We run a group of themed restaurants where robots bring the dishes from the kitchen to the tables. We need a food serving robot that looks like a friendly waiter holding out a tray; our own workshop will build 60 a year.

1. It carries a 270 mm dinner plate and a 110 mm sauce bowl side by side, 5 kg in all. Spills stay in the tray, which can be washed.
2. Our tables are 750 mm high. The tray's rim comes to about 800 mm, and our fitter can trim it by 40 mm up or down at installation.
3. Chairs and table feet keep the base away from the table, so the tray reaches at least 380 mm ahead of the base.
4. It is at most 1250 mm long, 800 mm wide and 1350 mm high, and weighs at most 60 kg empty.
5. It follows a pale strip, 30 mm wide, in a black floor band, at 0.4 m/s or more on the straights. Tile joints stand up to 3 mm proud and ramps reach 3 degrees. Floors may be dry or freshly mopped.
6. It runs on 24 V, works five hours on a charge, and is full again in two and a half hours from our 4 A chargers.
7. It stops short of people and chairs. A touch on the front of the tray or base also stops it.
8. A stop button works without software and halts it within 300 mm. It then stays still until somebody restarts it by hand.
9. A guest leaning on any point of the tray's front edge with 120 N doesn't tip it over or bend it.
10. It has a face that changes expression, and a voice.
11. One fitter with hand tools can reach batteries and wheels with the tray in place.
12. Our workshop does sheet metal, small machining and plastics. It can't laminate glass fibre, and 60 a year won't justify steel moulds.

## Design

The hard part is the overhang. The tray must stand 380 mm ahead of a base that guests' feet and chairs keep short, and somebody will lean on it. I settle the balance first.

**Keeping the tail down**

A 575 x 365 mm steel service pan holds plate and bowl, and its 60 mm depth keeps spills in. I put its middle 569 mm ahead of the body's axis. With its rubber edge it ends at 755 mm, and the base's nose at about 323 mm, so it reaches 432 mm ahead.

I budget 45 kg empty, but the pieces add up to about 54.5 kg, so I size with that. With 5 kg on the tray the weight is 584 N, and I estimate its centre at 52 mm ahead of the axis and 387 mm up.

Two driven wheels with castors only behind them would be simplest. But the wheels want to stand under the load for grip, and there the centre of mass lies only 18 mm behind their axle. So I use four castors and put the driven axle between them, 70 mm ahead of the axis. The front castors stand on steel outriggers beyond the bottom plate and touch the floor at 227 mm.

Driven wheels fixed to the plate lose too. When the front castors climb a 3 mm joint, the body rises about 2 mm at the axle and fixed wheels would hang free. Each wheel therefore sits on a sprung swing arm with 9.5 mm of travel each way. The spring gives 6.02 N/mm x 18 mm = 108 N. Its lever is 158 mm against the wheel's 120, which makes 143 N, and the drive's own weight brings that to about 165 N.

That grip costs stability, because the wheels also push the body up. About the front castors, 584 N x 0.175 m less 330 N x 0.157 m leaves 50 N m, so 95 N on the pan's front rim lifts the tail. Two 4 kg lead-acid batteries go far back in the tail, 258 mm behind the axis. On the axis they would give up 78 N x 0.258 m = 20 N m of that. Lighter cells would lose counterweight too. A 3 kg steel plate, 250 x 160 mm, hangs under the batteries as ballast. Without its 29 N x 0.485 m = 14 N m, 68 N on the rim would lift the tail.

Since 95 N is less than the 120 N asked, three acetal skids ride 5 mm off the floor under the nose. The foremost lands at about 3.7 degrees. From there a push at the rim's middle needs about 584 x 0.23 / 0.50 = 270 N to go over. At a corner, where the robot leans further before two skids carry it, I estimate 190 N.

**Driving on tile**

A 3 degree ramp asks 31 N, rolling about 17 N and a gentle start 18 N. That is 66 N x 0.075 m / 2 = 2.5 N m a wheel. A 24 V, 60 W planetary gear motor is rated at 5 N m, of which I use 4 continuously, and its current limit allows 8. It turns at 60 rpm. On a 150 mm wheel that is 0.47 m/s.

The wheel overhangs two 6202 bearings in one bore of the arm. At full spring rise, 264 N x 42.5 / 16 puts about 700 N on the outer one, far below its static rating of roughly 3.7 kN. A jaw coupling keeps this load off the gearbox.

The joint is worse than the ramp. With only 125 N on each driven wheel the front castors would carry about 195 N, and a 3 mm step on a 25 mm wheel radius asks 0.54 of that, 105 N. Polyurethane tyres would hold about 150 N dry, but only 75 N wet. That is why the springs press each wheel down with 165 N: the front castors then carry 143 N and ask 77 N. But a driven wheel needs a friction of 0.29 to climb the joint itself, or 0.35 with the rolling drag, and wet polyurethane gives about 0.3. So the tyres are of softer rubber, which must reach 0.4 and then holds 132 N.

**Arms that nobody needs to move**

Motorised shoulders would have to hold about 60 N m all day, only to do a trim made once. I use friction instead. One 25.4 mm steel tube crosses the chest in two split clamps, and both arms bolt to it. Stop pins allow close to 10 degrees each way, which moves the elbows, 282 mm out, by 48 mm. The elbows turn back by the same angle to level the pan.

With 120 N on the rim the shoulders see 60 + 90 = 150 N m. Four M8 screws at 22 N m hold about 210. At a corner nearly all the push goes to one elbow: 120 N x 0.47 m plus its 12 N m share is 69 N m. An M10 bolt at 40 N m would hold only about 75, and a slip could tip hot food onto a guest. So each elbow has a class 10.9 bolt with a plain class 10 nut, tightened to 55 N m, which holds 75 x 55 / 40 = 103. Inside each forearm a 6.35 mm steel core, 22 mm high at its root, takes 65 N m / 512 mm³ = 127 MPa. The printed hands and knuckles aren't counted on.

The load runs down a 50.8 mm square steel spine with 2 mm walls, at 150 N m / 6110 mm³ = 25 MPa and slightly more at the rivet nuts' holes, to an aluminium deck on four posts over the 6.35 mm bottom plate.

**Skins for sixty a year**

Skirt, chest, collar and head have double curves. Without glass fibre or steel moulds, vacuum-formed ABS suits them, with a 3 mm wall and routed openings. The lower body is a plain cylinder, 500 mm across and 458 mm high, and deep forming would gain nothing there. It is 1.52 mm aluminium, laser-cut and rolled, and two thirds of its seam falls in the rear hatch opening.

Flat and folded pieces are laser-cut, which needs no tooling. Hubs, posts, axles and bells are turned, and the swing arms are milled from flat bar. Hands, knuckles and sensor mounts are printed. Pan, wheels, castors, motors, batteries and switches are bought.

**Seeing, touching, stopping**

Eight reflex sensors at 14 mm pitch look at the strip from 11 mm up. Three ultrasonic pairs sit low on the body. Two more hang under the pan, where no part of the robot is in their view. The robot starts to halt 650 mm from an obstacle at 0.3 m/s², which takes 370 mm, or about 440 with the sensors' delay.

Contact edges run round the pan's front and the nose's hem. Both open the same relay as the stop button, without the controllers. That relay cuts the drive supply, and a relay on each driver lays its motor on a 15 ohm resistor. The two wheels then brake with 61 N at full speed. This force fades with speed, so on the level the run-out is about 59.5 kg x 0.47² / 61 N = 0.2 m. That is the low estimate. The resistors' heat, 25 W each, points to 2 x 25 W / 0.47 m/s = 106 N or more, and (106 + 17) N x 0.39 m = 48 N m is barely under the 50 that keep the tail down. That is too close for a force that may be higher: with a full tray the tail isn't shown to stay down until the weaker resistors and the brakes below are fitted. Only the start button closes the loop again.

**Leads, assembly and service**

Leads from the pan's edge and sensors pass through wrist, knuckle, upper arm and shoulder. Power and signal leads cross the deck in separate grommets. Every 24 V plug fits no socket of another use.

The chassis is built first, with ballast, castors, batteries and drives. Deck and spine follow, then the panel with controllers and power board, lower body, skirt and chest. The shoulder tube slides through the chest, and its clamp caps come down through the neck opening. Arms, pan, head, collar and hatch close the job.

For service the hatch comes off, six screws and one plug free the skirt, and it slides up the body to bare batteries and wheels. A wheel is held by one screw. The price of the hidden clamps is that trimming the tray means taking off collar and head.

**Check against the brief**

- Tray: met for plate, bowl and 5 kg: 270 + 110 = 380 mm fit the liner's 496, and the pan's only holes, for its screws, lie 38 mm above its floor. A silicone liner lifts out for washing, and four screws and one plug free the pan.
- Height: met, rim at 800 mm with 48 mm of trim each way.
- Reach: met, 432 mm.
- Size: met, about 1122 mm long, 708 mm over the hands and 1199 mm high.
- Mass: met at about 54.5 kg by calculation, though over my own budget. That leaves 5.5 kg for brakes and bumpers.
- Track and speed: 0.47 m/s met; line following to be tested.
- Floor: ramps met for the drive, with 2.5 N m a wheel against 4. But the foremost skid clears a ramp's foot by only about 0.9 mm, which castor tolerances and squashed tyres can use up. That must be worked out before release, and the skid shortened if it drags. 3 mm joints are met on level, dry tile. On level, wet tile they are met by calculation if the tyres reach 0.4, with 132 N against 77 + 17 at the castors, and 0.4 against 0.35 at the driven wheels. That friction, and joints on a ramp, are to be tested. A standing start against a joint on a wet ramp would ask 0.46 and is missed.
- Supply: 24 V met. Five hours at an estimated 30 W takes 150 of 288 Wh. Holding the brakes off may add 10 W at most: that makes 200 Wh, against 4 A x 24 V x 2.5 h = 240 Wh from the charger. Charging losses and the falling current of nearly full lead-acid cells may use up that margin. Such cells take back about 1.15 times what they gave, here 230 Wh, so I expect a miss. It takes cells that accept 4 A almost until full, and ballast for the weight they save. Run time and recharge are to be tested.
- Stopping short: about 200 mm to spare by calculation, to be tested.
- Touch: met at the pan's front edge and the nose's hem, but missed on the skirt above the hem strip, which feels nothing. After a touch the robot may still roll about 0.2 m against whoever touched it. Even as the second line behind the sonars that can hurt. The brakes below would shorten it, and foam contact bumpers must cover the pan's edge and the skirt's whole front, as deep as measured pushes ask.
- Stop button: met on the level, with 0.2 m by calculation and restart by button only, but missed on ramps. There is no mechanical brake, so it rolls further down a ramp, and holding there rests on gear friction alone. At 3 degrees the slope outpulls rolling drag by 14 N and the resistors hold nothing at rest. The motors nearly meet in the middle and leave no room for brakes on the axles, so a sprung shoe must drag on each tyre with 3 x 14 N / 2 = 21 N, lifted by the stop loop and, for pushing, by hand. With resistors and rolling drag that makes up to (106 + 42 + 17) N x 0.39 m = 64 N m, more than the 50 that keep the tail down. So the brakes need 47 ohm resistors: at 24 V these take 12.3 W each, or 52 N, and (52 + 42 + 17) N x 0.39 m = 43 N m. Shoes and drag alone, less the slope, leave 28 N and stop it on a ramp within 59.5 kg x 0.47² / (2 x 28 N) = 0.23 m.
- Leaning: it doesn't tip over, by calculation, at the corner either, though the tail lifts from 95 N. The shoulders hold by calculation, and so do the elbows, with 103 N m against 69 at a corner. Forearm cores and spine don't bend, at 127 and 25 MPa against the 235 of S235; the shoulder tube at its bolt holes is still to be worked out. But the elbows rest on friction, and the pan's rim is only 0.7 mm thick: both are to be tested.
- Face and voice: met, with two 8 x 8 LED eyes and a voice module.
- Service: met, with the skirt's six screws and plug and one screw a wheel, while the tray stays on.
- Workshop limits: met, with no laminating and no steel moulds.

Brakes and bumpers aren't yet in the model that follows. They, the batteries and two trials hold up its release:

1. Brakes: find their place, fit the 47 ohm resistors and try a wet ramp with a full tray; the tail must stay down.
2. Elbow bolts, shoulder tube and pan rim: work out the tube at its bolt holes, then load a corner and the rim's middle; a rim that bends needs a steel strip under its lip.
3. Bumpers: measure the push, keep 380 mm of reach.
4. Tyres and foremost skid: work out the skid's clearance at a ramp's foot, cross wet joints and start against them, tray full and empty, and find the grip that a start on a wet ramp still lacks.
5. Batteries: choose cells that suit the 4 A chargers, and balance the robot again.

design.py (build123d, millimetres) builds the pieces and their assembly, and ends with product, the parts list, where each made piece names the folder of its shop programs. Its other words: bodies: what moves as one, the first standing still; joins: how the copies of a body hold; joints: a tree, each at 0 in the pose drawn; holds_by: the pair that keeps a setting, or hand, or load; stops: copies that meet at the end of a range; rolls: how it runs on the floor; springs: their two ends; cables: drawn only; order: each copy with the way it comes from, and how far; show: about six seconds of the product at work; along: threaded on before the wire is fixed; carries: the load of its use; yearly: how many are made in a year; spec: the ratings, loads, sizes and flows of such a product; drives: what moves each axis; tools: tool points with their payload. Part 1 of 4:

FILE: design.py
"""Track-following waiter robot: two drive wheels on sprung swing arms, four castors, a steel spine, and a pan held in two arms that are set by hand."""

import functools
import math

from build123d import *

# ---------------------------------------------------------------- stock and threads
THIN, SHEET, HEAVY, PLATE, SLAB = 1.52, 2.28, 3.04, 4.76, 6.35  # sheet and plate gauges
WALL = 3
GLUE = 0.1
PITCH = {3: 0.5, 4: 0.7, 5: 0.8, 6: 1, 8: 1.25, 10: 1.5}
CLEAR = {3: 3.4, 4: 4.5, 5: 5.5, 6: 6.6, 8: 9, 10: 10.5}
CORE = {3: 2.5, 4: 3.3, 5: 4.2, 6: 5, 8: 6.8, 10: 8.5}
RUN_OUT = 3  # a blind hole is drilled this far past its thread
TIGHT = 0.02  # a hole that holds a pin or a bearing is this much under size
PILOT = 2.3  # for a 2.9 tapping screw in plastic
RIVET_HOLE, RIVET_HEAD, RIVET_L, RIVET_THREAD = 7, 1, 9.8, 5.5  # blind rivet nut M5, as set
SINK_D, WIDE_SINK_D = 11.2, 17.92  # countersinks for ISO 10642 M5 and M8
NYLON, WIDE_WASHER = {4: (4.3, 9, 0.8), 5: (5.3, 10, 1)}, (10.5, 30, 2.5)  # bore, outside, thickness; the wide one is ISO 7093 M10

# ---------------------------------------------------------------- skirt
HEM_Z, SKIRT_TOP_R, PLAN_STEP = 20, 274, 15
SKIRT_PLAN = (320, 321, 322, 314, 296, 282, 284, 308, 347, 376, 382, 374, 368)  # radius at each step from nose to tail
SKIRT_ROWS = ((0, 1, 0), (30, 1, 1.5), (60, 1, 3), (90, 0.99, 4.5), (120, 0.97, 6), (148, 0.93, 7), (174, 0.86, 8), (197, 0.76, 9),
              (217, 0.63, 10), (233, 0.49, 11), (245, 0.35, 13), (254, 0.22, 17), (260, 0.11, 23), (263, 0.04, 32), (264, 0, 44))  # height, fullness, tuck
SKIRT_GAP = 0.8  # round the lower body
SKIRT_SCREW_ANGLES, SKIRT_LEAN = (30, 105, 150, 210, 255, 330), 3
SKIRT_SEAM_Z, SKIRT_SEAM_W, SKIRT_SEAM_Y, SKIRT_SEAM_R = 217, 1.6, 8, 300.3  # the line across the nose; its floor is an arc about that y
HEM_STRIP, HEM_STRIP_END, HEM_SOCKET_ANGLE = (18, 4), 35, 95  # the band round the nose's hem: height and thickness; the y at which it ends
EDGE_SOCKET = (15, 14, 6)  # at the end of each contact edge

# ---------------------------------------------------------------- lower body and hatch
BODY_R, BODY_TOP, SEAM_GAP = 250, 675, 0.1  # 3 of room to the chest, whose radius strays by 1.3
BODY_T = THIN
BODY_SCREW_ANGLES = (45, 135, 225, 315)
LOW_SONARS, SONAR_PITCH, SONAR_D, SONAR_HOLE = [(a, 346) for a in (0, 34, -34)], 30, 16, 16.6  # angle, height
SONAR_MOUNT, SONAR_SCREW_Y = (30, 70, 9), 28
HATCH_Z, HATCH_H, HATCH_ARC, OPENING_H, OPENING_ARC = 455, 340, 77, 300, 60  # rear hatch, its arcs in degrees
HATCH_SCREWS = [(180 + a, HATCH_Z + z) for a in (-35, 35) for z in (-135, 135)]  # angle, height
SPEAKER_AT, SPEAKER, SPEAKER_T, SPEAKER_CUT, SPEAKER_HOLES, SPEAKER_MOUNT_T = (242, 550), 66, 1.5, 61, 53, 11
GRILLE, GRILLE_HOLE = [(SPEAKER_AT[0] + 2.2 * i, SPEAKER_AT[1] + 10 * j) for i in range(-2, 3) for j in range(-2, 3) if abs(i * j) < 4], 5
NUT_PLATE = (14, 30)

# ---------------------------------------------------------------- chest, collar and head
CHEST_Z, LAP_Z, CHEST_R, BARREL_R, CHEST_DRAFT = 650, 662, 256.8, 1150, 1.2
LAP_PAD, LAP_LEDGE, LAP_LEAD_IN = (30, 32), 5, (2, 4)  # width and height; its reach over the lower body's edge; depth and height
LAP_HOLE, LAP_WASHER = 8, (5.3, 15, 1.2)  # the M5 screw finds its nut within 1.5 each way; nylon, DIN 9021
NECK_AT, NECK_TILT, FLAT_R = (0, -16, 896), 13, 178
CONE_END, CONE_CROWN, CREASE_R = (280, -82), 700, 8
OPENING_R, OPENING_Y, SHAFT_HOLE = 127, -10, 45  # the shoulder tube passes 3 above its saddles
STOP_AT, START_AT, KEYPAD_AT, TAIL_AT, SWITCH_AT, CHARGE_AT = (180, 865), (196, 865), (180, 785), (180, 752), (198, 790), (198, 720)  # on the chest's back
FREEWHEEL_AT = (360 - START_AT[0], START_AT[1])
STOP_HOLE, START_HOLE, SWITCH_HOLE, CHARGE_HOLE = 22.5, 16.5, 12.4, 20.5
TAIL_SLOT, TAIL, TAIL_END, TAIL_PLUG = (26, 6), (19, 0.4, 30), (20.3, 2.54, 14), (24, 6, 18)  # the keypad's flat tail, its 8 x 2.54 connector, and the lead's plug
COLLAR_Y, COLLAR_SPLIT, COLLAR_DRAFT, COLLAR_EDGE, COLLAR_SCREW_R, THROAT_Y = 6, 44, 4, 7, 160, 25
COLLAR_FRONT = dict(r=188, y=0, low=0, high=20, throat=103)  # high: the underside of its top; the throats stay 4 off the head
COLLAR_BACK = dict(r=191, y=11, low=-7, high=30, throat=114)
RING_R = (COLLAR_SCREW_R - 10, COLLAR_SCREW_R + 10)
POD_AT, POD_TILT, POD, POD_WALL, POD_HOLE, WINDOW_T = (0, -215, 826), 50, (82, 34, 12), 3, 10, 2
HEAD_AT, HEAD_R, HEAD_SEAM = (0, -18, 1044), 155, 0.4
VISOR_TIP, VISOR_TOP, VISOR_LOW, TIP_R, VISOR_T, VISOR_LAP, VISOR_BACK = (134, 27), 108, -48, 4, 2, 6, 54
NOTCH_W, NOTCH_Y, NOTCH_R = 84, -118, 10  # way for the neck
EYE_X, EYE_Y, MATRIX, MATRIX_T, DOT_PITCH, DOT_D = 47, 27, 60.2, 9, 7.62, 5
BEZEL, BEZEL_T, EYE_WINDOW, MASK_R, MASK_T = (72, 76), 3, 61, 122, 2
FRAME_Z, FRAME_T, FRAME_FOOT_Y, FRAME_FOOT_W, FRAME_FOOT_L = 17.5, PLATE, -100, 76, 110  # head frame
FRAME_BEND = 7.2
FRAME_EDGE = ((112, -86), (124, -68), (102, 72), (14, 141))
FRAME_WINDOWS = ((0, 62, 44), (52, -10, 60), (-52, -10, 60))  # x, y, diameter
LUG_ANGLES, LUG_R, LUG_W, LUG_Z, LUG_TONGUE_R, INSERT_L = (90, 215, 325), 134, 26, (-8, 40), 146, 6
FACE_STANDOFF, MASK_STANDOFF = 50, 8
HEAD_POST_L = FRAME_Z + HEAD_R - WALL - 0.2

# ---------------------------------------------------------------- arms, hands and pan
SHOULDER_Z, ARM_X, ARM_W, SHOULDER_R = 750, 298, 72, 62
ELBOW, ELBOW_R, CREASE, KNEE, SETTING = (-282, 10), 50, (-163, 36), (-140, -60), 10  # (y, z) from the shoulder; degrees each way
ARM_GAP = ARM_W - 2 * PLATE
SLEEVE_D, SLEEVE_GAP = 95, 1.5
TUBE_D, TUBE_WALL, TUBE_L, CROSS_HOLE = 25.4, 3, 654, 8.2  # shoulder tube
HUB_D, HUB_BORE, HUB_LIP_D, HUB_PCD, HUB_SINK = 50.8, 25.5, 23, 38, 1  # the lip stops on the tube's end; the cross bolt's head lies this deep
BUSH_ROOM = 4  # a hole that passes a cable bush's rim is this much wider than the bush's own
STOP_PIN, STOP_PIN_OUT = (8, 30), 5.3  # it stands out of the tube's top only
POST_D, STOP_R, SLOT_W, ARM_THREAD = 12.7, 62, 13, 13
COVER_POSTS = ((-150, -38), (-95, 24))
ARM_POSTS = (*COVER_POSTS, (ELBOW[0] + STOP_R, ELBOW[1]))
COVER_TURN, COVER_SHORT = 50, 20  # the cover lies across the corners of the printer's bed
KNUCKLE_R, KNUCKLE_W, KNUCKLE_ROOM = 44, ARM_GAP - 0.8, 20
KNUCKLE_NOSE = ((-11, 40), (-13, 51), (-56, 46), (-80, 32), (-80, -24), (-62, -36), (-14, -41))
SPACER_D, SPACER_L, ELBOW_BORE = 38.1, (ARM_GAP - SLAB) / 2, CLEAR[10]
BOSS_D, BOSS_FACE = 50, ARM_W / 2 + SLAB  # the raised disc on each side of an elbow
CORE_R, TONGUE, TONGUE_L, FIT = 30, (4, 26), 315, 0.3  # forearm core, from the elbow
WRIST_D, WRIST_Z, WRIST_END = 54, 5, -168
PALM_AT, PALM, PALM_Z = (-14, -253), (70, 103), (2, 40)
PALM_SEAM_Z, PALM_SEAM = 25, (1.6, 0.8)  # width, depth
THUMB_AT, THUMB = (2, -253, 42), (25, 88, 17)
RIM_Z, PAN_Y, PAN, PAN_WELL, PAN_DEPTH, PAN_BAND, PAN_T, PAN_LIP = 800, -569, (575, 365), (533, 323), 60, 30, 0.7, 5
PAN_SCREW_Y, PAN_SCREW_Z = (-198, -295), 18  # from the elbow
PAN_SPACER_D, PAN_SPACER_L = 9.525, ARM_X - SLAB / 2 - PAN_WELL[0] / 2 - PAN_T
LINER, LINER_T, GUARD_END, PLATE_AT, BOWL_AT = (496, 286), 2, -92, (38, -18), (-155, 18)
PALM_POCKET, KNUCKLE_POCKET = (15, 8, 33), (24, 40, 18)  # from the palm's edge, from the core, depth; radii under the cheeks, depth
CABLE_WAY, WRIST_WAY_Z, SHOULDER_WAY, SHOULDER_WAY_D = 14, -8, (0, -34), 16  # the hands' leads and their plugs pass wrist, knuckle, cheek, sleeve and chest
HAND_LUG, HAND_LUG_AT, BOOM_SCREWS = (22, 60), (-16, -245), ((-19, -225), (-19, -265))  # under the palm, from the elbow
PAN_SONAR_AT, BOOM_GAP, BOOM_T, BOOM_H, BOOM_ROOF = (150, -670), 3, 14, 25, (30, 2)  # x, y of each sonar under the pan, which hides it
BOOM_PATH, BOOM_GROOVE, GROOVE = ((-104, -372), (-16, -277)), ((-120, -350), (-78, -350), (-9, -278), (-9, -205)), (3.4, 6)  # from the elbow; width, depth

# ---------------------------------------------------------------- chassis
FLOOR_Z, PLATE_INSET, POST_L, DECK_POST_D, POST_THREAD = 36, 14, 176, 19.05, 18  # FLOOR_Z: top of the bottom plate
DECK_Z = FLOOR_Z + POST_L + PLATE
POST_SQUARE = 250
FRONT_CASTOR, REAR_CASTORS = (80, -250), ((135, 292), (-135, 292))  # x, y: as far under the load as the skirt allows; angle, radius
CASTOR_H, CASTOR_D, CASTOR_TRAIL, CASTOR_HOLES, CASTOR_ROOM = 70, 50, 23, (48, 48), 102
BRIDGE_W, BRIDGE_SPAN, BRIDGE_L, BRIDGE_SCREWS = 62, 103, 154, (136, 40)
OUTRIGGER_L, OUTRIGGER_SCREWS = 106, [(x, y) for x in (74, 96) for y in (20, -20)]  # from the castor's axis
SKID_PLACES, SKID_D, SKID_GAP, SKID_EDGE, SKID_THREAD = ((0, 298), (35, 289), (-35, 289)), 22.225, 5, 4, 15  # angle, radius; they stand this far off the floor
SKID_L = FLOOR_Z - SLAB - SKID_GAP
BRACKET_W, BRACKET_FOOT, BRACKET_H, BRACKET_HOLE = 28, 29, 34, 20
BATTERY, BATTERY_Y, TERMINAL, TRAY_L, TRAY_H, STRAP_W, STRAP_SCREW_X, PAD_T = (151, 98, 95), 258, (62, 30), 246, 25, 30, 113, 10
PAD_SQUEEZE, TAB, BOOT = 0.32, (8, 6.3, 6), (14, 12, 16)
BALLAST, BALLAST_HOLES = (250, 160, 9.53), (200, 120)  # 3 kg under the batteries; its underside stays above the skirt's hem
GROMMETS, GROMMET_HOLE, GROMMET_BORE = ((55, 125), (-55, 125)), 40, 32  # signal, power
DECK_WINDOWS = ((0, -165, 130), (167, 0, 130), (-167, 0, 130), (0, 195, 70))
FOOT, FOOT_BOLTS, SPINE, SPINE_WALL = 150, 120, 50.8, 2
CLAMP, CLAMP_GAP, CLAMP_X, CLAMP_SCREWS, STOP_BORE = (38.1, 64, 25.4), 0.5, 96, 46, 14  # the caps come straight down through the neck's opening
CLAMP_PIN, CLAMP_PIN_X, CLAMP_PIN_HOLE, SADDLE_LEAD_IN = (5, 45), 11, 5.2, 1
BEAM_Z, BEAM, BEAM_T = SHOULDER_Z - CLAMP[2] - CLAMP_GAP, (2 * CLAMP_X + 40, 66), 9.53  # BEAM_Z: its top
RADIO_TAB, BEAM_END = (76, 46), (40, 76)  # width, reach; under each clamp
SPINE_L = BEAM_Z - BEAM_T - DECK_Z - SLAB
STAY_Z, STAY_W, STAY_R, STAY_H = 640, 28, 52, 32  # its ends stay 3 under the lap pads' ledges
STAY_PLAY, STAY_CORNER = 0.4, 3  # its hole slides over the raw tube before it is welded
NECK_Y, NECK_D, NECK_WALL, FLANGE_D, NECK_PCD, LOOM_HOLE, LOOM_Y = 36, 38.1, 2, 76, 60, 20, 41
NECK_L = HEAD_AT[2] + FRAME_FOOT_Y - SLAB - BEAM_Z

# ---------------------------------------------------------------- wheel drives
TRACK, AXLE_Y, WHEEL_D, WHEEL_W, WHEEL_HUB_L = 456, -70, 150, 32, 34  # the axle lies near the loaded robot's centre of mass
AXLE_Z = WHEEL_D / 2
SWING_W, SWING_H, SWING_L, SWING_NOSE, SWING_TAIL, SWING_FACE = 31.75, 50.8, 120, 20, 52, -19  # SWING_L: pivot to axle; SWING_FACE: from the wheel's middle
SWING_BACK, SWING_WINDOWS = SWING_FACE - SWING_W, (-46, -83)
SWING = math.degrees(math.asin((AXLE_Z - FLOOR_Z) / math.hypot(SWING_L + SWING_TAIL, SWING_H / 2)) - math.atan2(SWING_H / 2, SWING_L + SWING_TAIL))  # until the tail lies on the plate
AXLE_D, BEARING_D, BEARING_W, LIP_D, LIP_T, SHIM_T, END_PLAY = 15, 35, 11, 30, 2, 2, 0.1  # bearing 6202
AXLE_FIT, WHEEL_FIT, AXLE_COLLAR, AXLE_END_D, AXLE_STEP, AXLE_END, AXLE_FLAT, AXLE_THREAD = 15.01, 14.98, (19.05, 5), 12, -49, -63, 5, 16
BEARING_Z = (SWING_FACE - LIP_T - BEARING_W, SWING_FACE - LIP_T - 2 * BEARING_W - AXLE_COLLAR[1])  # inboard face of each
AXLE_TIP, END_WASHER = WHEEL_HUB_L / 2 - 0.5, (6.4, 25, 1.5)
KEY, KEY_L, KEYWAY = 5, 25, 3  # DIN 6885 A 5 x 5
PIVOT_D, PIVOT_PLAY, BUSH_D, BUSH_L, BUSH_FLANGE = 16, 0.05, 22, 16, (28, 3)  # flanged sintered bush 16 x 22 x 16
PIVOT_W, PIVOT_SEAT_D, PIVOT_END_PLAY = 30.5, 30, 0.5  # the arm is spot-faced to this width; with flanges and sleeve the play runs from 0.26 to 0.74
PIVOT_L = PIVOT_W + 2 * BUSH_FLANGE[1] + PIVOT_END_PLAY
PIVOT_SINK = (SWING_W - PIVOT_W) / 2
BLOCK_L, BLOCK_SCREWS, BLOCK_THREAD = 52, (-16, 16), 22
SPRING_X, SPRING_D, SPRING_WIRE, SPRING_L, SPRING_FREE, SPRING_COILS = 38, 28, 2.8, 55, 73, 6.5  # SPRING_X: behind the axle; each wheel bears 165 N
SPRING_Z = AXLE_Z + SWING_H / 2
SPRING_POST_D, SPRING_POST_L, SPRING_POST_ROOM, SPRING_THREAD = 11.112, SPRING_Z + SPRING_L - FLOOR_Z, 17, 15
SEAT_D, SEAT_T, SEAT_SLEEVE_D, SEAT_BORE = 31.75, 3, 21.5, 11.4
CAP_D, CAP_T, CAP_BORE, PILOT_PLAY = 46, 2.5, 32, 0.03
BELL_D, BELL_L, BELL_BASE, BELL_BORE, BELL_PCD, BELL_THREAD, KEY_HOLE = 60.325, 42, 4, 43.5, 52.5, 12, 8
MOTOR_D, GEARBOX_L, CAN_L, ENCODER_L, MOTOR_BOSS, MOTOR_PCD, MOTOR_SHAFT, SHAFT_L = 42, 50, 67, 14, 25, 35, 8, 22
MOTOR_Z, MOTOR_SOCKETS = SWING_BACK - BELL_L, (-110, -124)
COUPLING_D, COUPLING_Z, COUPLING_HUB, COUPLING_JAWS, SET_SCREW = 30, -68, 11, 12, 5
SET_SCREW_Z = -(COUPLING_JAWS + COUPLING_HUB) / 2
WHEEL_ROOM, BELL_WINDOW = 6, (54, 28)  # in the bottom plate

# ---------------------------------------------------------------- boards and modules
BOARD_T, STANDOFF, LINE_STANDOFF = 1.6, 8, 10  # the line sensors look from 11 above the floor
SERIES = {  # pitch, rows, length beyond the pins, width, height with the plug in, pin hole where it is a large one
    "XH": (2.5, 1, 4.9, 5.75, 10, None), "VH": (3.96, 1, 3.9, 8.5, 16, 1.7), "Micro-Fit": (3, 2, 3.7, 7.4, 17, None), "Mini-Fit": (4.2, 2, 5.4, 9.6, 23, None),
    "XT30": (5, 1, 5.2, 5.2, 16, 1.8), "XT60": (7.2, 1, 8.3, 8.1, 24, 4.5)}
# Every plug that carries 24 V is of a kind that fits no socket of another use; all XH plugs carry 5 V at most.
CONTROLLER = dict(size=(120, 80), holes=[(x, y) for x in (-55, 55) for y in (-35, 35)], plugs={
    "J1": ("XH", 2, 44, 33), "J2": ("XH", 10, -33, 33), "J3": ("XH", 6, -7.5, 33), "J4": ("XH", 6, 13, 33), "J10": ("XH", 4, 31, 33),
    "J5": ("XH", 4, -40, -33), "J6": ("XH", 4, -24, -33), "J7": ("XH", 4, -8, -33), "J8": ("XH", 4, 8, -33), "J9": ("XH", 4, 24, -33), "J11": ("XH", 5, 41, -33),
    "J13": ("XH", 4, -35, 12), "J14": ("XH", 4, -29, -6)})
POWER_BOARD = dict(size=(170, 90), holes=[(x, y) for x in (-80, 80) for y in (-40, 40)], plugs={
    "J1": ("XT60", 2, 68, -26), "J2": ("XT30", 2, 69.1, 28), "J3": ("Mini-Fit", 4, 40, -8), "J4": ("Micro-Fit", 4, 20, 6), "J5": ("Micro-Fit", 2, -70, -26),
    "J6": ("VH", 5, -38, -26), "J7": ("VH", 5, -14, -26), "J8": ("XH", 5, -62, 34), "J9": ("VH", 4, 14, -26), "J10": ("XH", 4, -64, 6), "J11": ("XH", 4, -64, -8)})
FUSE_PINS, BOARD_FUSES = (9.92, 3.4), {"F1": (58, -5), "F2": (55, 16), "F3": (-43, -8), "F4": (-9, -8)}  # holders for mini blade fuses
DRIVER = dict(size=(96, 80), holes=[(x, y) for x in (-43, 43) for y in (-35, 35)], plugs={
    "J1": ("VH", 5, 20, 31), "J2": ("Mini-Fit", 2, -6, -29), "J3": ("XH", 6, -20, 33), "J4": ("VH", 2, -22, -12)})
RESISTOR_AT, RESISTOR, RESISTOR_FOOT, RESISTOR_HOLES, RESISTOR_STUD = (175, 80), (27, 98, 24), (47.5, 3.5), (37, 58), 12  # aluminium-housed, 150 W; the bottom plate is its heat sink
LINE_BOARD = dict(size=(136, 44), holes=[(-63, -11), (63, -11)], plugs={"J1": ("XH", 6, 0, 16)})
FACE_BOARD = dict(size=(190, 84), holes=[(x, y) for x in (-90, 90) for y in (-30, 30)], plugs={"J1": ("XH", 6, 0, 33)})
LINE_Y, LINE_SENSORS, LINE_PITCH, HOOD, HOOD_WINDOW, LINE_WINDOW = -154, 8, 14, (134, 12, 9), (112, 8), (24, 12)
LINE_SPOTS, SENSOR_PEGS = [(LINE_PITCH * (k - (LINE_SENSORS - 1) / 2), LINE_BOARD["holes"][0][1]) for k in range(LINE_SENSORS)], ((0, 1.9), (0, -1.9))
DRIVERS = ((50, 35), (-50, 35))
PANEL, PANEL_Z, PANEL_SCREWS = (300, 330), 405, [(x, y) for x in (-11, 11) for y in (-110, 140)]
CONTROLLERS, POWER_AT = ((-85, 55), (85, 55)), (0, -50)  # motion, display
CONVERTER, VOICE = ((-100, -135), (58, 40, 22)), ((100, -135), (60, 44, 18))  # place on the panel, case
FUSE, RADIO = ((55, BATTERY_Y), (44, 20, 22)), ((0, -34), (48, 32, 16))  # place on the battery strap and on the beam, case
LOOM_CLIP, PANEL_CLIPS = (20, ((33, 155),)), (10, ((90, 155), (-135, -70), (-110, 155)))  # bundle, places on the panel
DECK_CLIPS = (10, ((-62, 185), (205, 80)))  # under the deck: for the battery's leads, and the hem strip's
PANEL_WINDOWS = (*[(*p, 90, 50) for p in CONTROLLERS], *[(s * 48, POWER_AT[1], 44, 56) for s in (1, -1)])  # behind the boards: x, y, width, height
CLIP_W, CLIP_T, CLIP_REACH = 10, 1.2, 8  # nylon P-clips for M4; the screw stands this far beside the bundle
EAR, EAR_T = 6, 3
GROUND_AT, LUG_T = (-90, 130), 0.8  # the frame's one tie to the battery's minus

UP, DOWN = (Align.CENTER, Align.CENTER, Align.MIN), (Align.CENTER, Align.CENTER, Align.MAX)
SIDES = (1, -1)
sin, cos, tan = (lambda a, f=f: f(math.radians(a)) for f in (math.sin, math.cos, math.tan))
cache = functools.cache


# ================================================================ helpers
def polar(r, angle, z=0):
    """A point at that angle from the nose, toward the robot's left."""
    return Vector(r * sin(angle), -r * cos(angle), z)


def on_body(angle, z, r=BODY_R):
    """A frame on the round body: z outward, y up."""
    return Plane(polar(r, angle, z), (cos(angle), sin(angle), 0), polar(1, angle)).location


BARREL = Vector(CHEST_R - BARREL_R * cos(CHEST_DRAFT), CHEST_Z - BARREL_R * sin(CHEST_DRAFT))  # centre of the arc of the chest's wall


def on_chest(angle, z):
    """A frame on the chest's wall: z outward, y up."""
    lean = math.degrees(math.asin((z - BARREL.Y) / BARREL_R))
    return on_body(angle, z, BARREL.X + BARREL_R * cos(lean)) * Rot(-lean, 0, 0)


def grid(a, b):
    return [(i * a / 2, j * b / 2) for i in SIDES for j in SIDES]


def ring(d, count=4, start=45):
    return [(d / 2 * cos(start + 360 * k / count), d / 2 * sin(start + 360 * k / count)) for k in range(count)]


def shifted(centres, points):
    return [(c[0] + p[0], c[1] + p[1]) for c in centres for p in points]


def over(frames, *offsets):
    """Each offset, a point or a location, in each frame."""
    return [f * (p if isinstance(p, Location) else Pos(*p)) for f in frames for p in offsets]


def level(points, z, turn=Pos()):
    return [Pos(*p, z) * turn for p in points]


def ears(module):
    (x, y), (length, _, _) = module
    return [(x + s * (length / 2 + EAR), y) for s in SIDES]


def clip_screws(clips):
    return [(x + clips[0] / 2 + CLIP_REACH, y) for x, y in clips[1]]


def bore(part, d, places, depth=None, mode=Mode.SUBTRACT):
    """Holes along z at those places: through the piece, or down to a depth."""
    tool = Solid.make_cylinder(d / 2, depth or 400, Plane.XY.offset(-(depth or 200)))
    part._add_to_context(*[(p if isinstance(p, Location) else Pos(*p)) * tool for p in places], mode=mode)


def blind_thread(part, d, depth, places):
    bore(part, d, places, depth)
    bore(part, CORE[d], places, depth + RUN_OUT)


def turned(points):
    """A half section (r, z), to revolve about z."""
    with BuildSketch(Plane.XZ) as section:
        Polygon(*points, align=None)
    return section.sketch.faces()[0] if section.sketch.faces()[0].normal_at().Y < 0 else -section.sketch.faces()[0]


def folded(corners, t, inside=None):
    """The section in XZ of sheet t thick whose middle follows the corners; the inside bend radius is t, unless given."""
    with BuildSketch(Plane.XZ) as section:
        with BuildLine():
            FilletPolyline(*corners, radius=(inside or t) + t / 2)
        trace(line_width=t)
    return section.sketch


def hat(span, height, length, t):
    """The middle line of a hat section whose web lies on z = 0; span and length over all, height to the feet's far face."""
    x, z = (span - t) / 2, height - t / 2
    return [(-length / 2, z), (-x, z), (-x, t / 2), (x, t / 2), (x, z), (length / 2, z)]


def tangent(point, centre, r, side):
    """Where a line from the point touches the circle."""
    away = Vector(point) - Vector(centre)
    return Vector(centre) + away.normalized().rotate(Axis.Z, side * math.degrees(math.acos(r / away.length))) * r


NECK = Plane(NECK_AT, (1, 0, 0), (0, -sin(NECK_TILT), cos(NECK_TILT))).location
COLLAR = NECK * Pos(0, COLLAR_Y)
FACE = Plane(HEAD_AT, (1, 0, 0), (0, -1, 0)).location
POD_FRAME = Pos(POD_AT) * Rot(POD_TILT, 0, 0)
FLIP = Rot(0, 180, 0)
SIDEWAYS = Plane.YZ.location  # z along the robot's x, y up
FRONT_SCREWS = [tuple(polar(COLLAR_SCREW_R, a))[:2] for a in (-90, -45, 0, 45, 90)]
BACK_SCREWS = [tuple(polar(COLLAR_SCREW_R, a))[:2] for a in (113, 135, 225, 247)]


# ================================================================ shells
@cache
def skirt_body(wall=0):
    """The pear-shaped skirt as a solid, or the room in it."""
    plan = SKIRT_PLAN + SKIRT_PLAN[-2:0:-1]
    rows = [[polar(SKIRT_TOP_R + (r - SKIRT_TOP_R) * full - tuck, PLAN_STEP * k, z) for k, r in enumerate(plan)] for z, full, tuck in SKIRT_ROWS]
    last, sections = len(rows) - 1, []
    for i, row in enumerate(rows):
        points = []
        for k, p in enumerate(row):
            rise = sum(((rows[j + 1][k] - rows[j][k]).normalized() for j in (i - 1, i) if 0 <= j < last), Vector())
            out = (row[(k + 1) % len(row)] - row[k - 1]).cross(rise).normalized()
            points.append(p - (Vector(out.X, out.Y) if i == 0 else Vector(0, 0, 1) if i == last else out) * wall)
        sections.append(Wire([Edge.make_spline(points, periodic=True, parameters=list(range(len(row) + 1)))]))
    return Solid.make_loft(sections)


@cache
def on_skirt(angle, z):
    """A frame on the skirt's inside: z outward, y up."""
    point, normal = max(skirt_body(WALL).find_intersection_points(Axis((0, 0, z), polar(1, angle))), key=lambda hit: hit[0].dot(polar(1, angle)))
    return Plane(point, Vector(0, 0, 1).cross(normal), normal).location


def skirt_screws():
    return [on_skirt(a, FLOOR_Z + BRACKET_HOLE) for a in SKIRT_SCREW_ANGLES]


def make_skirt():
    with BuildPart() as skirt:
        add(skirt_body())
        add(skirt_body(WALL), mode=Mode.SUBTRACT)
        Box(900, 900, 2 * HEM_Z, mode=Mode.SUBTRACT)
        Cylinder(BODY_R + SKIRT_GAP, 600, mode=Mode.SUBTRACT)
        bore(skirt, CLEAR[5], [at * Pos(0, 0, 6) for at in skirt_screws()], 12)
        with BuildSketch(Plane.XY.offset(SKIRT_SEAM_Z)):
            with Locations((0, SKIRT_SEAM_Y)):
                Circle(SKIRT_SEAM_R + 10)
                Circle(SKIRT_SEAM_R, mode=Mode.SUBTRACT)
            Rectangle(900, 450, align=(Align.CENTER, Align.MIN), mode=Mode.SUBTRACT)
        extrude(amount=SKIRT_SEAM_W / 2, both=True, mode=Mode.SUBTRACT)
    return skirt.part


HEM_SOCKET = on_skirt(HEM_SOCKET_ANGLE, HEM_Z) * Pos(0, -2.5, -0.5 - EDGE_SOCKET[2] / 2)


def make_hem_strip():
    """A ribbon switch, bonded round the nose's hem; its tail turns under the hem, to a socket inside the skirt."""
    with BuildPart() as strip:
        add(skirt_body(-HEM_STRIP[1]))
        with Locations((0, HEM_STRIP_END, HEM_Z)):
            Box(900, 450, HEM_STRIP[0], align=(Align.CENTER, Align.MAX, Align.MIN), mode=Mode.INTERSECT)
        add(skirt_body(-GLUE), mode=Mode.SUBTRACT)
        with Locations(HEM_SOCKET * Pos(0, 0, EDGE_SOCKET[2] / 2 + WALL + 2.5)):
            Box(EDGE_SOCKET[0] - 3, 5, 2, align=(Align.CENTER, Align.MIN, Align.CENTER))
            Box(EDGE_SOCKET[0] - 3, 2, WALL + 4, align=(Align.CENTER, Align.MIN, Align.MAX))
        with Locations(HEM_SOCKET):
            Box(*EDGE_SOCKET, align=(Align.CENTER, Align.MIN, Align.CENTER))
    return strip.part


BODY_HOLES = [*[(a, z + s * SONAR_PITCH / 2, SONAR_HOLE) for a, z in LOW_SONARS for s in SIDES], *[(a, z, GRILLE_HOLE) for a, z in GRILLE],
              *[(a, z, d) for a in BODY_SCREW_ANGLES for z, d in ((DECK_Z + BRACKET_HOLE, CLEAR[5]), (LAP_Z, LAP_HOLE))], *[(a, z, CLEAR[5]) for a, z in HATCH_SCREWS]]
CONTROL_HOLES = ((STOP_AT, STOP_HOLE), (START_AT, START_HOLE), (FREEWHEEL_AT, START_HOLE), (SWITCH_AT, SWITCH_HOLE), (CHARGE_AT, CHARGE_HOLE))
SHOULDER_HOLES = (((0, 0), SHAFT_HOLE), (SHOULDER_WAY, SHOULDER_WAY_D))


def rear_band(r0, r1, z, height, arc):
    """A piece of a cylinder's wall, centred on the robot's back."""
    with BuildPart() as band:
        with BuildSketch(Plane.YZ.rotated((0, 0, -arc / 2))):
            with Locations(((r0 + r1) / 2, z)):
                Rectangle(r1 - r0, height)
        revolve(revolution_arc=arc)
    return band.part


def make_lower_body():
    with BuildPart() as body:
        with BuildSketch(Plane.XY.offset(DECK_Z)):
            Circle(BODY_R)
            Circle(BODY_R - BODY_T, mode=Mode.SUBTRACT)
            with Locations((0, BODY_R)):
                Rectangle(SEAM_GAP, 20, mode=Mode.SUBTRACT)  # butt-welded seam
        extrude(amount=BODY_TOP - DECK_Z)
        add(rear_band(BODY_R - 10, BODY_R + 10, HATCH_Z, OPENING_H, OPENING_ARC), mode=Mode.SUBTRACT)
        for d in sorted({d for _, _, d in BODY_HOLES}):
            bore(body, d, [on_body(angle, z, BODY_R + 2) for angle, z, size in BODY_HOLES if size == d], 10)
    return body.part


def make_hatch():
    with BuildPart() as hatch:
        add(rear_band(BODY_R, BODY_R + BODY_T, HATCH_Z, HATCH_H, HATCH_ARC))
        bore(hatch, CLEAR[5], [on_body(*at, BODY_R + 5) for at in HATCH_SCREWS], 10)
    return hatch.part


@cache
def barrel(wall=0):
    """The chest's upright wall as a solid; it starts a little under the hem."""
    low, mid, top = (BARREL + Vector(cos(a), sin(a)) * (BARREL_R - wall) for a in (0.6, 8, 17))
    with BuildPart() as body:
        with BuildSketch(Plane.XZ):
            with BuildLine():
                Polyline(top, (0, top.Y), (0, low.Y), low)
                ThreePointArc(low, mid, top)
            make_face()
        revolve()
    return body.part.rotate(Axis.Z, 90)


@cache
def chest_body(wall=0):
    """The barrel under its tilted shoulder cone, or the room in it."""
    centre = RadiusArc((FLAT_R, 0), CONE_END, CONE_CROWN, mode=Mode.PRIVATE).edge().arc_center
    r = CONE_CROWN - wall
    on_cone = lambda x: (x, centre.Y + math.sqrt(r ** 2 - (x - centre.X) ** 2))
    knee = (centre.X + math.sqrt(r ** 2 - (wall + centre.Y) ** 2), -wall)
    with BuildPart() as cone:
        with BuildSketch(Plane.XZ) as section:
            with BuildLine():
                Polyline(on_cone(CONE_END[0]), (380, -400), (0, -400), (0, -wall), knee)
                ThreePointArc(knee, on_cone(230), on_cone(CONE_END[0]))
            make_face()
            fillet(section.vertices().sort_by_distance(knee)[0], 10 - wall)
        revolve()
    with BuildPart() as body:
        add(barrel(wall))
        add(NECK * Rot(0, 0, 90) * cone.part, mode=Mode.INTERSECT)
        fillet([e for e in body.edges() if e.length > 300 and e.geom_type != GeomType.CIRCLE], CREASE_R - wall)
    return body.part


def make_chest():
    with BuildPart() as chest:
        add(chest_body())
        add(chest_body(WALL), mode=Mode.SUBTRACT)
        Box(600, 600, 2 * CHEST_Z, mode=Mode.SUBTRACT)
        bore(chest, 2 * OPENING_R, [(0, OPENING_Y, NECK_AT[2])])
        bore(chest, CLEAR[4], [COLLAR * Pos(*p, 2) for p in FRONT_SCREWS + BACK_SCREWS], 8)
        bore(chest, LAP_HOLE, [on_body(a, LAP_Z, CHEST_R + 2) for a in BODY_SCREW_ANGLES], 10)
        for spot, d in SHOULDER_HOLES:
            bore(chest, d, [on_body(90 * s, SHOULDER_Z, CHEST_R) * Pos(spot) for s in SIDES], 20)
        bore(chest, POD_HOLE, [POD_FRAME * Pos(0, 0, 6)], 16)
        for at, d in CONTROL_HOLES:
            bore(chest, d, [on_chest(*at) * Pos(0, 0, 2)], 10)
        with BuildSketch(Plane(on_chest(*TAIL_AT))):
            SlotOverall(*TAIL_SLOT)
        extrude(amount=2 * WALL, both=True, mode=Mode.SUBTRACT)
    return chest.part


def make_lap_pad():
    """Bonded in the chest at each lap screw: it fills the gap there, and its ledge stands on the lower body's edge. Between the pads the chest is free to flex."""
    low, seat = CHEST_Z + 1, BODY_R + GLUE
    with BuildPart() as pad:
        with Locations((0, LAP_LEDGE - BODY_R, low)):
            Box(LAP_PAD[0], 3 * LAP_LEDGE, LAP_PAD[1], align=(Align.CENTER, Align.MAX, Align.MIN))
        add(barrel(WALL + GLUE), mode=Mode.INTERSECT)
        revolve(turned([(0, low), (seat + LAP_LEAD_IN[0], low), (seat, low + LAP_LEAD_IN[1]), (seat, BODY_TOP), (0, BODY_TOP)]), Axis.Z, mode=Mode.SUBTRACT)
        bore(pad, LAP_HOLE, [on_body(0, LAP_Z, CHEST_R)], 10)
    return pad.part


def collar_body(size, wall=0):
    """A whole collar cap as a solid, or the room in it; it starts under the rim."""
    top, low = size["high"] + WALL - wall, size["low"] - 10
    r = size["r"] - wall
    with BuildPart() as body:
        with Locations((0, size["y"], low)):
            Cone(r + 10 * tan(COLLAR_DRAFT), r - (top - size["low"]) * tan(COLLAR_DRAFT), top - low, align=UP, rotation=(0, 0, -90 if size["y"] else 90))
        fillet(body.edges().group_by(Axis.Z)[-1], COLLAR_EDGE - wall)
    return body.part


def collar_half(size, side, screws):
    with BuildPart() as collar:
        add(collar_body(size))
        add(collar_body(size, WALL), mode=Mode.SUBTRACT)
        with Locations((0, COLLAR_SPLIT + side * 150.3, size["low"])):
            Box(500, 300, 100, align=UP, mode=Mode.INTERSECT)
        bore(collar, 2 * size["throat"], [(0, THROAT_Y)])
        bore(collar, CLEAR[4], screws)
    return collar.part


def make_collar_front():
    return collar_half(COLLAR_FRONT, -1, FRONT_SCREWS)


def make_collar_back():
    return collar_half(COLLAR_BACK, 1, BACK_SCREWS)


def make_chest_ring():
    with BuildPart() as plate:
        with BuildSketch():
            Circle(RING_R[1])
            Circle(RING_R[0], mode=Mode.SUBTRACT)
        extrude(amount=PLATE)
        bore(plate, 4, FRONT_SCREWS + BACK_SCREWS)
    return plate.part


def make_display_pod():
    with BuildPart() as pod:
        with BuildSketch(Plane.XY.offset(POD[2])):
            RectangleRounded(POD[0], POD[1], 5)
            RectangleRounded(POD[0] - 2 * POD_WALL, POD[1] - 2 * POD_WALL, 2, mode=Mode.SUBTRACT)
        extrude(amount=-25)
        add(POD_FRAME.inverse() * chest_body(-GLUE), mode=Mode.SUBTRACT)
    return pod.part


def make_display_window():
    with BuildPart() as window:
        with BuildSketch():
            RectangleRounded(POD[0] - 1, POD[1] - 1, 4.5)
        extrude(amount=WINDOW_T)
    return window.part


SLEEVE_FRAME = on_body(90, SHOULDER_Z, ARM_X - ARM_W / 2 - SLEEVE_GAP)


def make_shoulder_sleeve():
    with BuildPart() as sleeve:
        Cylinder(SLEEVE_D / 2, 30, align=DOWN)
        chamfer(sleeve.edges().group_by(Axis.Z)[-1], 0.5)
        bore(sleeve, SLEEVE_D - 2 * WALL, [(0, 0)])  # the rim of the arm's cable bush swings in it
        add(SLEEVE_FRAME.inverse() * barrel(-GLUE), mode=Mode.SUBTRACT)
    return sleeve.part


# ================================================================ head
def dome(r, t):
    """Half a ball's shell over the seam."""
    with BuildPart() as shell:
        with BuildSketch(Plane.YZ):
            Circle(r)
            Circle(r - t, mode=Mode.SUBTRACT)
            with Locations((0, HEAD_SEAM / 2)):
                Rectangle(2 * r, 2 * r, align=Align.MIN, mode=Mode.INTERSECT)
        revolve()
    return shell.part


def visor_opening():
    x, y = VISOR_TIP
    with BuildSketch() as lens:
        with BuildLine():
            ThreePointArc((x, y), (0, VISOR_TOP), (-x, y))
            ThreePointArc((-x, y), (0, VISOR_LOW), (x, y))
        make_face()
        fillet(lens.vertices(), TIP_R)
    return lens.sketch


def neck_notch():
    with BuildSketch() as notch:
        with Locations((0, NOTCH_Y)):
            RectangleRounded(NOTCH_W, 60, NOTCH_R, align=(Align.CENTER, Align.MAX))
    return notch.sketch


def make_head_front():
    with BuildPart() as shell:
        add(dome(HEAD_R, WALL))
        extrude(visor_opening(), amount=HEAD_R + 1, dir=(0, 0, 1), mode=Mode.SUBTRACT)
    return shell.part


def make_head_back():
    with BuildPart() as shell:
        add(dome(HEAD_R, WALL))
        extrude(neck_notch(), amount=HEAD_R, mode=Mode.SUBTRACT)
        bore(shell, CLEAR[5], [(0, 0)])
    return shell.part


def make_visor():
    with BuildPart() as visor:
        add(dome(HEAD_R - WALL - GLUE, VISOR_T))
        with Locations((0, (VISOR_TOP + VISOR_LOW) / 2, VISOR_BACK)):
            Box(2 * HEAD_R, VISOR_TOP - VISOR_LOW + 2 * VISOR_LAP, HEAD_R, align=UP, mode=Mode.INTERSECT)
    return visor.part


def make_head_lug():
    """Bonded in the head's front; its tongue centres the back."""
    with BuildPart() as lug:
        with BuildSketch(Plane.XZ):
            Polygon((LUG_TONGUE_R, LUG_Z[0]), (HEAD_R, LUG_Z[0]), (HEAD_R, LUG_Z[1]), (LUG_R - 8, LUG_Z[1]), (LUG_R - 8, FRAME_Z + FRAME_T), (LUG_TONGUE_R, FRAME_Z + FRAME_T), align=None)
        extrude(amount=LUG_W / 2, both=True)
        Sphere(HEAD_R - WALL - GLUE, rotation=(0, 0, 180), mode=Mode.INTERSECT)
        bore(lug, 5, [Pos(LUG_R, 0, FRAME_Z + FRAME_T) * FLIP], INSERT_L + 4)
    return lug.part


FRAME_FOLD = [(FRAME_FOOT_Y + 20, FRAME_T / 2), (FRAME_FOOT_Y + FRAME_T / 2, FRAME_T / 2), (FRAME_FOOT_Y + FRAME_T / 2, -FRAME_FOOT_L)]
FRAME_TAPS = shifted([(0, EYE_Y)], FACE_BOARD["holes"])
FRAME_FOOT = Pos(0, FRAME_FOOT_Y + FRAME_T, HEAD_AT[1] - NECK_Y - FRAME_Z) * Rot(-90, 0, 0)  # over the neck, z up
LUG_SCREWS = [(LUG_R * cos(a), LUG_R * sin(a)) for a in LUG_ANGLES]


def make_head_frame():
    with BuildPart() as frame:
        with BuildSketch() as web:
            Polygon(*FRAME_EDGE, *[(-x, y) for x, y in FRAME_EDGE[::-1]], align=None)
            fillet(web.vertices(), 8)
        extrude(amount=FRAME_T)
        extrude(Rot(0, 0, 90) * folded(FRAME_FOLD, FRAME_T, FRAME_BEND), amount=FRAME_FOOT_W / 2, both=True)
        for x, y, d in FRAME_WINDOWS:
            bore(frame, d, [(x, y)])
        bore(frame, CLEAR[4], LUG_SCREWS)
        bore(frame, CLEAR[5], [(0, 0)])
        bore(frame, 3, FRAME_TAPS)
        bore(frame, CLEAR[5], [FRAME_FOOT * Pos(*p) for p in ring(NECK_PCD)], FRAME_T)
        bore(frame, LOOM_HOLE + BUSH_ROOM, [FRAME_FOOT], FRAME_T)
    return frame.part


def make_face_mask():
    with BuildPart() as mask:
        with BuildSketch():
            Circle(MASK_R)
            with Locations(*[(s * EYE_X, EYE_Y) for s in SIDES]):
                Rectangle(EYE_WINDOW, EYE_WINDOW, mode=Mode.SUBTRACT)
        extrude(amount=MASK_T)
        bore(mask, CLEAR[3], FRAME_TAPS)
    return mask.part


def make_eye_bezel():
    with BuildPart() as bezel:
        with BuildSketch():
            RectangleRounded(*BEZEL, 2)
            Rectangle(EYE_WINDOW, EYE_WINDOW, mode=Mode.SUBTRACT)
        extrude(amount=BEZEL_T)
    return bezel.part


def tapped_post(d, length, thread, depth):
    with BuildPart() as post:
        Cylinder(d / 2, length, align=UP)
        chamfer(post.edges().filter_by(GeomType.CIRCLE), 0.5)
        blind_thread(post, thread, depth, [Pos(0, 0, length), FLIP])
    return post.part


def make_head_post():
    return tapped_post(POST_D, HEAD_POST_L, 5, ARM_THREAD)


# ================================================================ arms; flat pieces have x along the robot's y, and y up
def arm_outline():
    rear = [tangent(CREASE, (0, 0), SHOULDER_R, -1), tangent(KNEE, (0, 0), SHOULDER_R, 1)]
    front = [tangent(KNEE, ELBOW, ELBOW_R, -1), tangent(CREASE, ELBOW, ELBOW_R, 1)]
    with BuildSketch() as side:
        with BuildLine():
            ThreePointArc(rear[1], (SHOULDER_R, 0), rear[0])
            Polyline(rear[0], CREASE, front[1])
            ThreePointArc(front[1], (ELBOW[0] - ELBOW_R, ELBOW[1]), front[0])
            Polyline(front[0], KNEE, rear[1])
        make_face()
        fillet(side.vertices().sort_by_distance(CREASE)[0], 10)
        fillet(side.vertices().sort_by_distance(KNEE)[0], 300)
    return side.sketch


CHEEK_SCREWS = [*ring(HUB_PCD), *ARM_POSTS]


def arm_cheek(inner, sunk_on_top):
    with BuildPart() as cheek:
        extrude(arm_outline(), amount=PLATE, dir=(0, 0, 1))
        bore(cheek, ELBOW_BORE, [ELBOW])
        if inner:
            bore(cheek, TUBE_D + 0.4, [(0, 0)])
            bore(cheek, SHOULDER_WAY_D, [SHOULDER_WAY])
        with Locations(*[Pos(*p, PLATE) if sunk_on_top else Pos(*p) * FLIP for p in CHEEK_SCREWS]):
            CounterSinkHole(CLEAR[5] / 2, SINK_D / 2, PLATE, 90)
    return cheek.part


def make_left_outer_cheek():
    return arm_cheek(False, True)


def make_left_inner_cheek():
    return arm_cheek(True, False)


def make_right_outer_cheek():
    return arm_cheek(False, False)


def make_right_inner_cheek():
    return arm_cheek(True, True)


def make_arm_cover():
    """The band between the cheeks, open at the elbow; two ribbed eyes sit on the posts."""
    with BuildSketch() as band:
        add(arm_outline())
        offset(amount=-WALL, mode=Mode.SUBTRACT)
        for x, y in COVER_POSTS:
            with Locations((x, y)):
                Circle(POST_D / 2 + FIT + WALL)
                Rectangle(WALL, 30, align=(Align.CENTER, Align.MIN if y > 0 else Align.MAX))
                Circle(POST_D / 2 + FIT, mode=Mode.SUBTRACT)
        add(arm_outline(), mode=Mode.INTERSECT)
        with Locations(ELBOW):
            Rectangle(100, 200, align=(Align.MAX, Align.CENTER), mode=Mode.SUBTRACT)
            Rectangle(COVER_SHORT, 100, align=(Align.MIN, Align.MAX), mode=Mode.SUBTRACT)
        fillet([v for v in band.vertices() if min(abs(v.X - ELBOW[0] - cut) for cut in (0, COVER_SHORT)) < 0.01], 1.2)
    with BuildPart() as cover:
        extrude(Rot(0, 0, COVER_TURN) * band.sketch, amount=ARM_GAP - 0.2, dir=(0, 0, 1))
    return cover.part


HUB_STOP = TUBE_L / 2 - ARM_X
HUB_BOLT, HUB_SET_SCREW = Rot(-90, 0, 0) * Pos(0, 0, HUB_D / 2), Rot(0, 90, 0) * Pos(0, 0, HUB_D / 2)  # on the hub's outside


def make_shoulder_hub():
    """A cross bolt carries the arm's moment, and a set screw takes up its play."""
    with BuildPart() as hub:
        Cylinder(HUB_D / 2, ARM_GAP)
        bore(hub, HUB_BORE, [(0, 0, HUB_STOP)], ARM_GAP)
        chamfer(hub.edges().filter_by(GeomType.CIRCLE).filter_by_position(Axis.Z, HUB_STOP + 1, ARM_GAP) + hub.edges().group_by(Axis.Z)[0], 0.5)
        bore(hub, HUB_LIP_D, [(0, 0)])
        blind_thread(hub, 5, ARM_THREAD, [end * Pos(*p, ARM_GAP / 2) for end in (Pos(), FLIP) for p in ring(HUB_PCD)])
        bore(hub, 8, [HUB_BOLT])
        with Locations(HUB_BOLT):
            CounterSinkHole(CROSS_HOLE / 2, WIDE_SINK_D / 2 + HUB_SINK, HUB_D / 2, 90)
        bore(hub, 6, [HUB_SET_SCREW], HUB_D / 2)
    return hub.part


def make_arm_post():
    return tapped_post(POST_D, ARM_GAP, 5, ARM_THREAD)


HUB_PLACES, CLAMP_PLACES = [(s * ARM_X, 0) for s in SIDES], [(s * CLAMP_X, 0) for s in SIDES]
CLAMP_HOLES, CLAMP_PINS = ([(x, s * CLAMP_SCREWS / 2) for s in SIDES] for x in (0, CLAMP_PIN_X))


def make_shoulder_tube():
    with BuildPart() as tube:
        with BuildSketch(Plane.YZ):
            Circle(TUBE_D / 2)
            Circle(TUBE_D / 2 - TUBE_WALL, mode=Mode.SUBTRACT)
        extrude(amount=TUBE_L / 2, both=True)
        bore(tube, CROSS_HOLE, HUB_PLACES)
        bore(tube, STOP_PIN[0] - TIGHT, CLAMP_PLACES)
    return tube.part


def clamp_block():
    """The origin lies on the tube's axis. Two dowels in the beam locate it, and two screws pass through it into the beam."""
    with BuildPart() as block:
        with Locations((0, 0, CLAMP_GAP)):
            Box(*CLAMP, align=UP)
        bore(block, TUBE_D, [SIDEWAYS])
        with BuildSketch(Plane.YZ):
            with Locations((0, CLAMP_GAP)):
                Trapezoid(TUBE_D + 2 * SADDLE_LEAD_IN, 3 * SADDLE_LEAD_IN, 45, align=(Align.CENTER, Align.MIN))
        extrude(amount=CLAMP[0], both=True, mode=Mode.SUBTRACT)
        bore(block, CLEAR[8], CLAMP_HOLES)
        bore(block, CLAMP_PIN_HOLE, CLAMP_PINS)
    return block.part


def make_clamp_half():
    return clamp_block()


def make_clamp_cap():
    """The screws' heads bear on its top; the stop pin swings in the middle bore."""
    with BuildPart() as cap:
        add(clamp_block())
        bore(cap, STOP_BORE, [(0, 0)])
    return cap.part

def make_forearm_core():
    """From the elbow: the tongue carries hand and pan, and the tail's slot limits the setting."""
    swing = SETTING - math.degrees((SLOT_W - POST_D) / 2 / STOP_R)
    with BuildPart() as core:
        with BuildSketch():
            Circle(CORE_R)
            with Locations((-TONGUE_L / 2, sum(TONGUE) / 2)):
                RectangleRounded(TONGUE_L, TONGUE[1] - TONGUE[0], 4)
            Rectangle(STOP_R, 2 * (STOP_R * sin(swing) + 8), align=(Align.MIN, Align.CENTER))
            track = Edge.make_circle(STOP_R, start_angle=-swing, end_angle=swing)
            SlotArc(track, 2 * SLOT_W)
            SlotArc(track, SLOT_W, mode=Mode.SUBTRACT)
        extrude(amount=SLAB)
        bore(core, ELBOW_BORE, [(0, 0)])
        bore(core, 5, [(y, PAN_SCREW_Z) for y in PAN_SCREW_Y])
    return core.part


def plain_spacer(d, hole, length, edge):
    with BuildPart() as spacer:
        Cylinder(d / 2, length, align=UP)
        bore(spacer, hole, [(0, 0)])
        chamfer(spacer.edges().filter_by(GeomType.CIRCLE), edge)
    return spacer.part


def make_elbow_spacer():
    return plain_spacer(SPACER_D, ELBOW_BORE, SPACER_L, 0.5)


def make_elbow_boss():
    with BuildPart() as boss:
        with BuildSketch():
            Circle(BOSS_D / 2)
        extrude(amount=SLAB)
        bore(boss, ELBOW_BORE, [(0, 0)])
    return boss.part


def make_pan_spacer():
    """The pan's screw clamps through it to the core, so the printed hand isn't squeezed."""
    return plain_spacer(PAN_SPACER_D, CLEAR[5], PAN_SPACER_L, 0.3)


def make_knuckle():
    """The faceted forearm cover; the core comes in from behind, the spacers from the sides."""
    with BuildPart() as knuckle:
        with BuildSketch():
            Circle(KNUCKLE_R)
            Polygon(*KNUCKLE_NOSE, align=None)
        extrude(amount=KNUCKLE_W / 2, both=True)
        bore(knuckle, SPACER_D + 4 * FIT, [(0, 0)])  # wide, for it is printed on support
        with Locations((-CORE_R - 20, 0)):
            Box(120, 2 * CORE_R + 2, KNUCKLE_ROOM, align=(Align.MIN, Align.CENTER, Align.CENTER), mode=Mode.SUBTRACT)
        with BuildSketch(Plane.YZ):
            with Locations((sum(TONGUE) / 2, 0)):
                Rectangle(TONGUE[1] - TONGUE[0] + 2 * FIT, SLAB + 2 * FIT)
            with Locations((WRIST_WAY_Z, 0)):
                Circle(CABLE_WAY / 2)
        extrude(amount=-100, mode=Mode.SUBTRACT)
        with BuildSketch(*[Plane.XY.offset(s * KNUCKLE_W / 2) for s in SIDES]):
            Circle(KNUCKLE_POCKET[1])
            Circle(KNUCKLE_POCKET[0], mode=Mode.SUBTRACT)
        extrude(amount=KNUCKLE_POCKET[2], both=True, mode=Mode.SUBTRACT)
    return knuckle.part


BOOM_TOP = RIM_Z - PAN_DEPTH - BOOM_GAP - SHOULDER_Z - ELBOW[1]  # from the elbow, as is the sonar's face
BOOM_EYE = Vector(PAN_SONAR_AT[0] - ARM_X, PAN_SONAR_AT[1] - ELBOW[0], BOOM_TOP - (BOOM_H + BOOM_ROOF[1]) / 2)


def make_left_hand():
    """From the elbow, in the robot's axes: wrist, mitten and thumb. The pan's lip rests on its ledge."""
    inside, rim = PAN_WELL[0] / 2 + PAN_T - ARM_X, RIM_Z - SHOULDER_Z - ELBOW[1]
    with BuildPart() as hand:
        with BuildSketch(Plane.XY.offset(PALM_Z[0])):
            with Locations(PALM_AT):
                Ellipse(PALM[1], PALM[0], rotation=90)
        extrude(amount=PALM_Z[1] - PALM_Z[0])
        fillet(hand.edges().group_by(Axis.Z)[0], 14)
        fillet(hand.edges().group_by(Axis.Z)[-1], 4)
        with BuildSketch(Plane.XY.offset(PALM_SEAM_Z)):
            with Locations(PALM_AT):
                Ellipse(PALM[1] + 5, PALM[0] + 5, rotation=90)
                Ellipse(PALM[1] - PALM_SEAM[1], PALM[0] - PALM_SEAM[1], rotation=90, mode=Mode.SUBTRACT)
        extrude(amount=PALM_SEAM[0] / 2, both=True, mode=Mode.SUBTRACT)
        with BuildSketch(Plane.XY.offset(WRIST_Z)):
            with BuildLine():
                Polyline((0, WRIST_END - WRIST_D / 2), (0, KNUCKLE_NOSE[3][0] - FIT), (-WRIST_D / 2, KNUCKLE_NOSE[3][0] - FIT), (-WRIST_D / 2, WRIST_END))
                RadiusArc((-WRIST_D / 2, WRIST_END), (0, WRIST_END - WRIST_D / 2), -WRIST_D / 2)
            make_face()
        revolve(axis=Axis((0, 0, WRIST_Z), (0, 1, 0)))
        add(Pos(THUMB_AT) * Solid.make_loft([Wire([Edge.make_ellipse(THUMB[0] * k, THUMB[2] * k, Plane.XZ.offset(THUMB[1] * f))])
                                             for f, k in ((-1, 0.25), (-0.9, 0.52), (-0.7, 0.78), (-0.4, 0.95), (0, 1), (0.4, 0.95), (0.7, 0.78), (0.9, 0.52), (1, 0.25))]))
        with BuildSketch(Plane.XZ):  # room for the pan's wall and rim
            with Locations((inside, 0)):
                Rectangle(100, 200, align=(Align.MAX, Align.CENTER))
            with Locations((PAN[0] / 2 - ARM_X + 1, rim - PAN_LIP)):
                Rectangle(100, PAN_LIP + 0.6, align=(Align.MAX, Align.MIN))
        extrude(amount=400, mode=Mode.SUBTRACT)
        with BuildSketch(Plane.XZ):
            with Locations((0, sum(TONGUE) / 2)):
                Rectangle(SLAB + 2 * FIT, TONGUE[1] - TONGUE[0] + 2 * FIT)
        extrude(amount=TONGUE_L + 2, mode=Mode.SUBTRACT)
        bore(hand, PAN_SPACER_D + 2 * FIT, [Pos(SLAB, y, PAN_SCREW_Z) * SIDEWAYS for y in PAN_SCREW_Y], 60)
        with BuildSketch(Plane.XY.offset(PALM_Z[0])) as pocket:
            with Locations(PALM_AT):
                Ellipse(PALM[1] - PALM_POCKET[0], PALM[0] - PALM_POCKET[0], rotation=90)
            with Locations((PALM_POCKET[1], WRIST_END - WRIST_D / 2)):
                Rectangle(PALM[0], 2 * PALM[1], align=(Align.MIN, Align.MAX), mode=Mode.INTERSECT)
            fillet(pocket.vertices(), 3)
        extrude(amount=PALM_POCKET[2], mode=Mode.SUBTRACT)
        with BuildSketch(Plane.XY.offset(BOOM_TOP)):  # lug for the sonar's boom
            with Locations(HAND_LUG_AT):
                RectangleRounded(*HAND_LUG, 4)
        extrude(amount=PALM_Z[0] - BOOM_TOP)
        bore(hand, 5, level(BOOM_SCREWS, BOOM_TOP, FLIP), INSERT_L + 4)
        bore(hand, CABLE_WAY, [Pos(0, 0, WRIST_WAY_Z) * Rot(-90, 0, 0)], WRIST_D / 2 - WRIST_END)
    return hand.part


def make_right_hand():
    with BuildPart() as hand:
        add(mirror(make_left_hand(), Plane.YZ, mode=Mode.PRIVATE))
    return hand.part
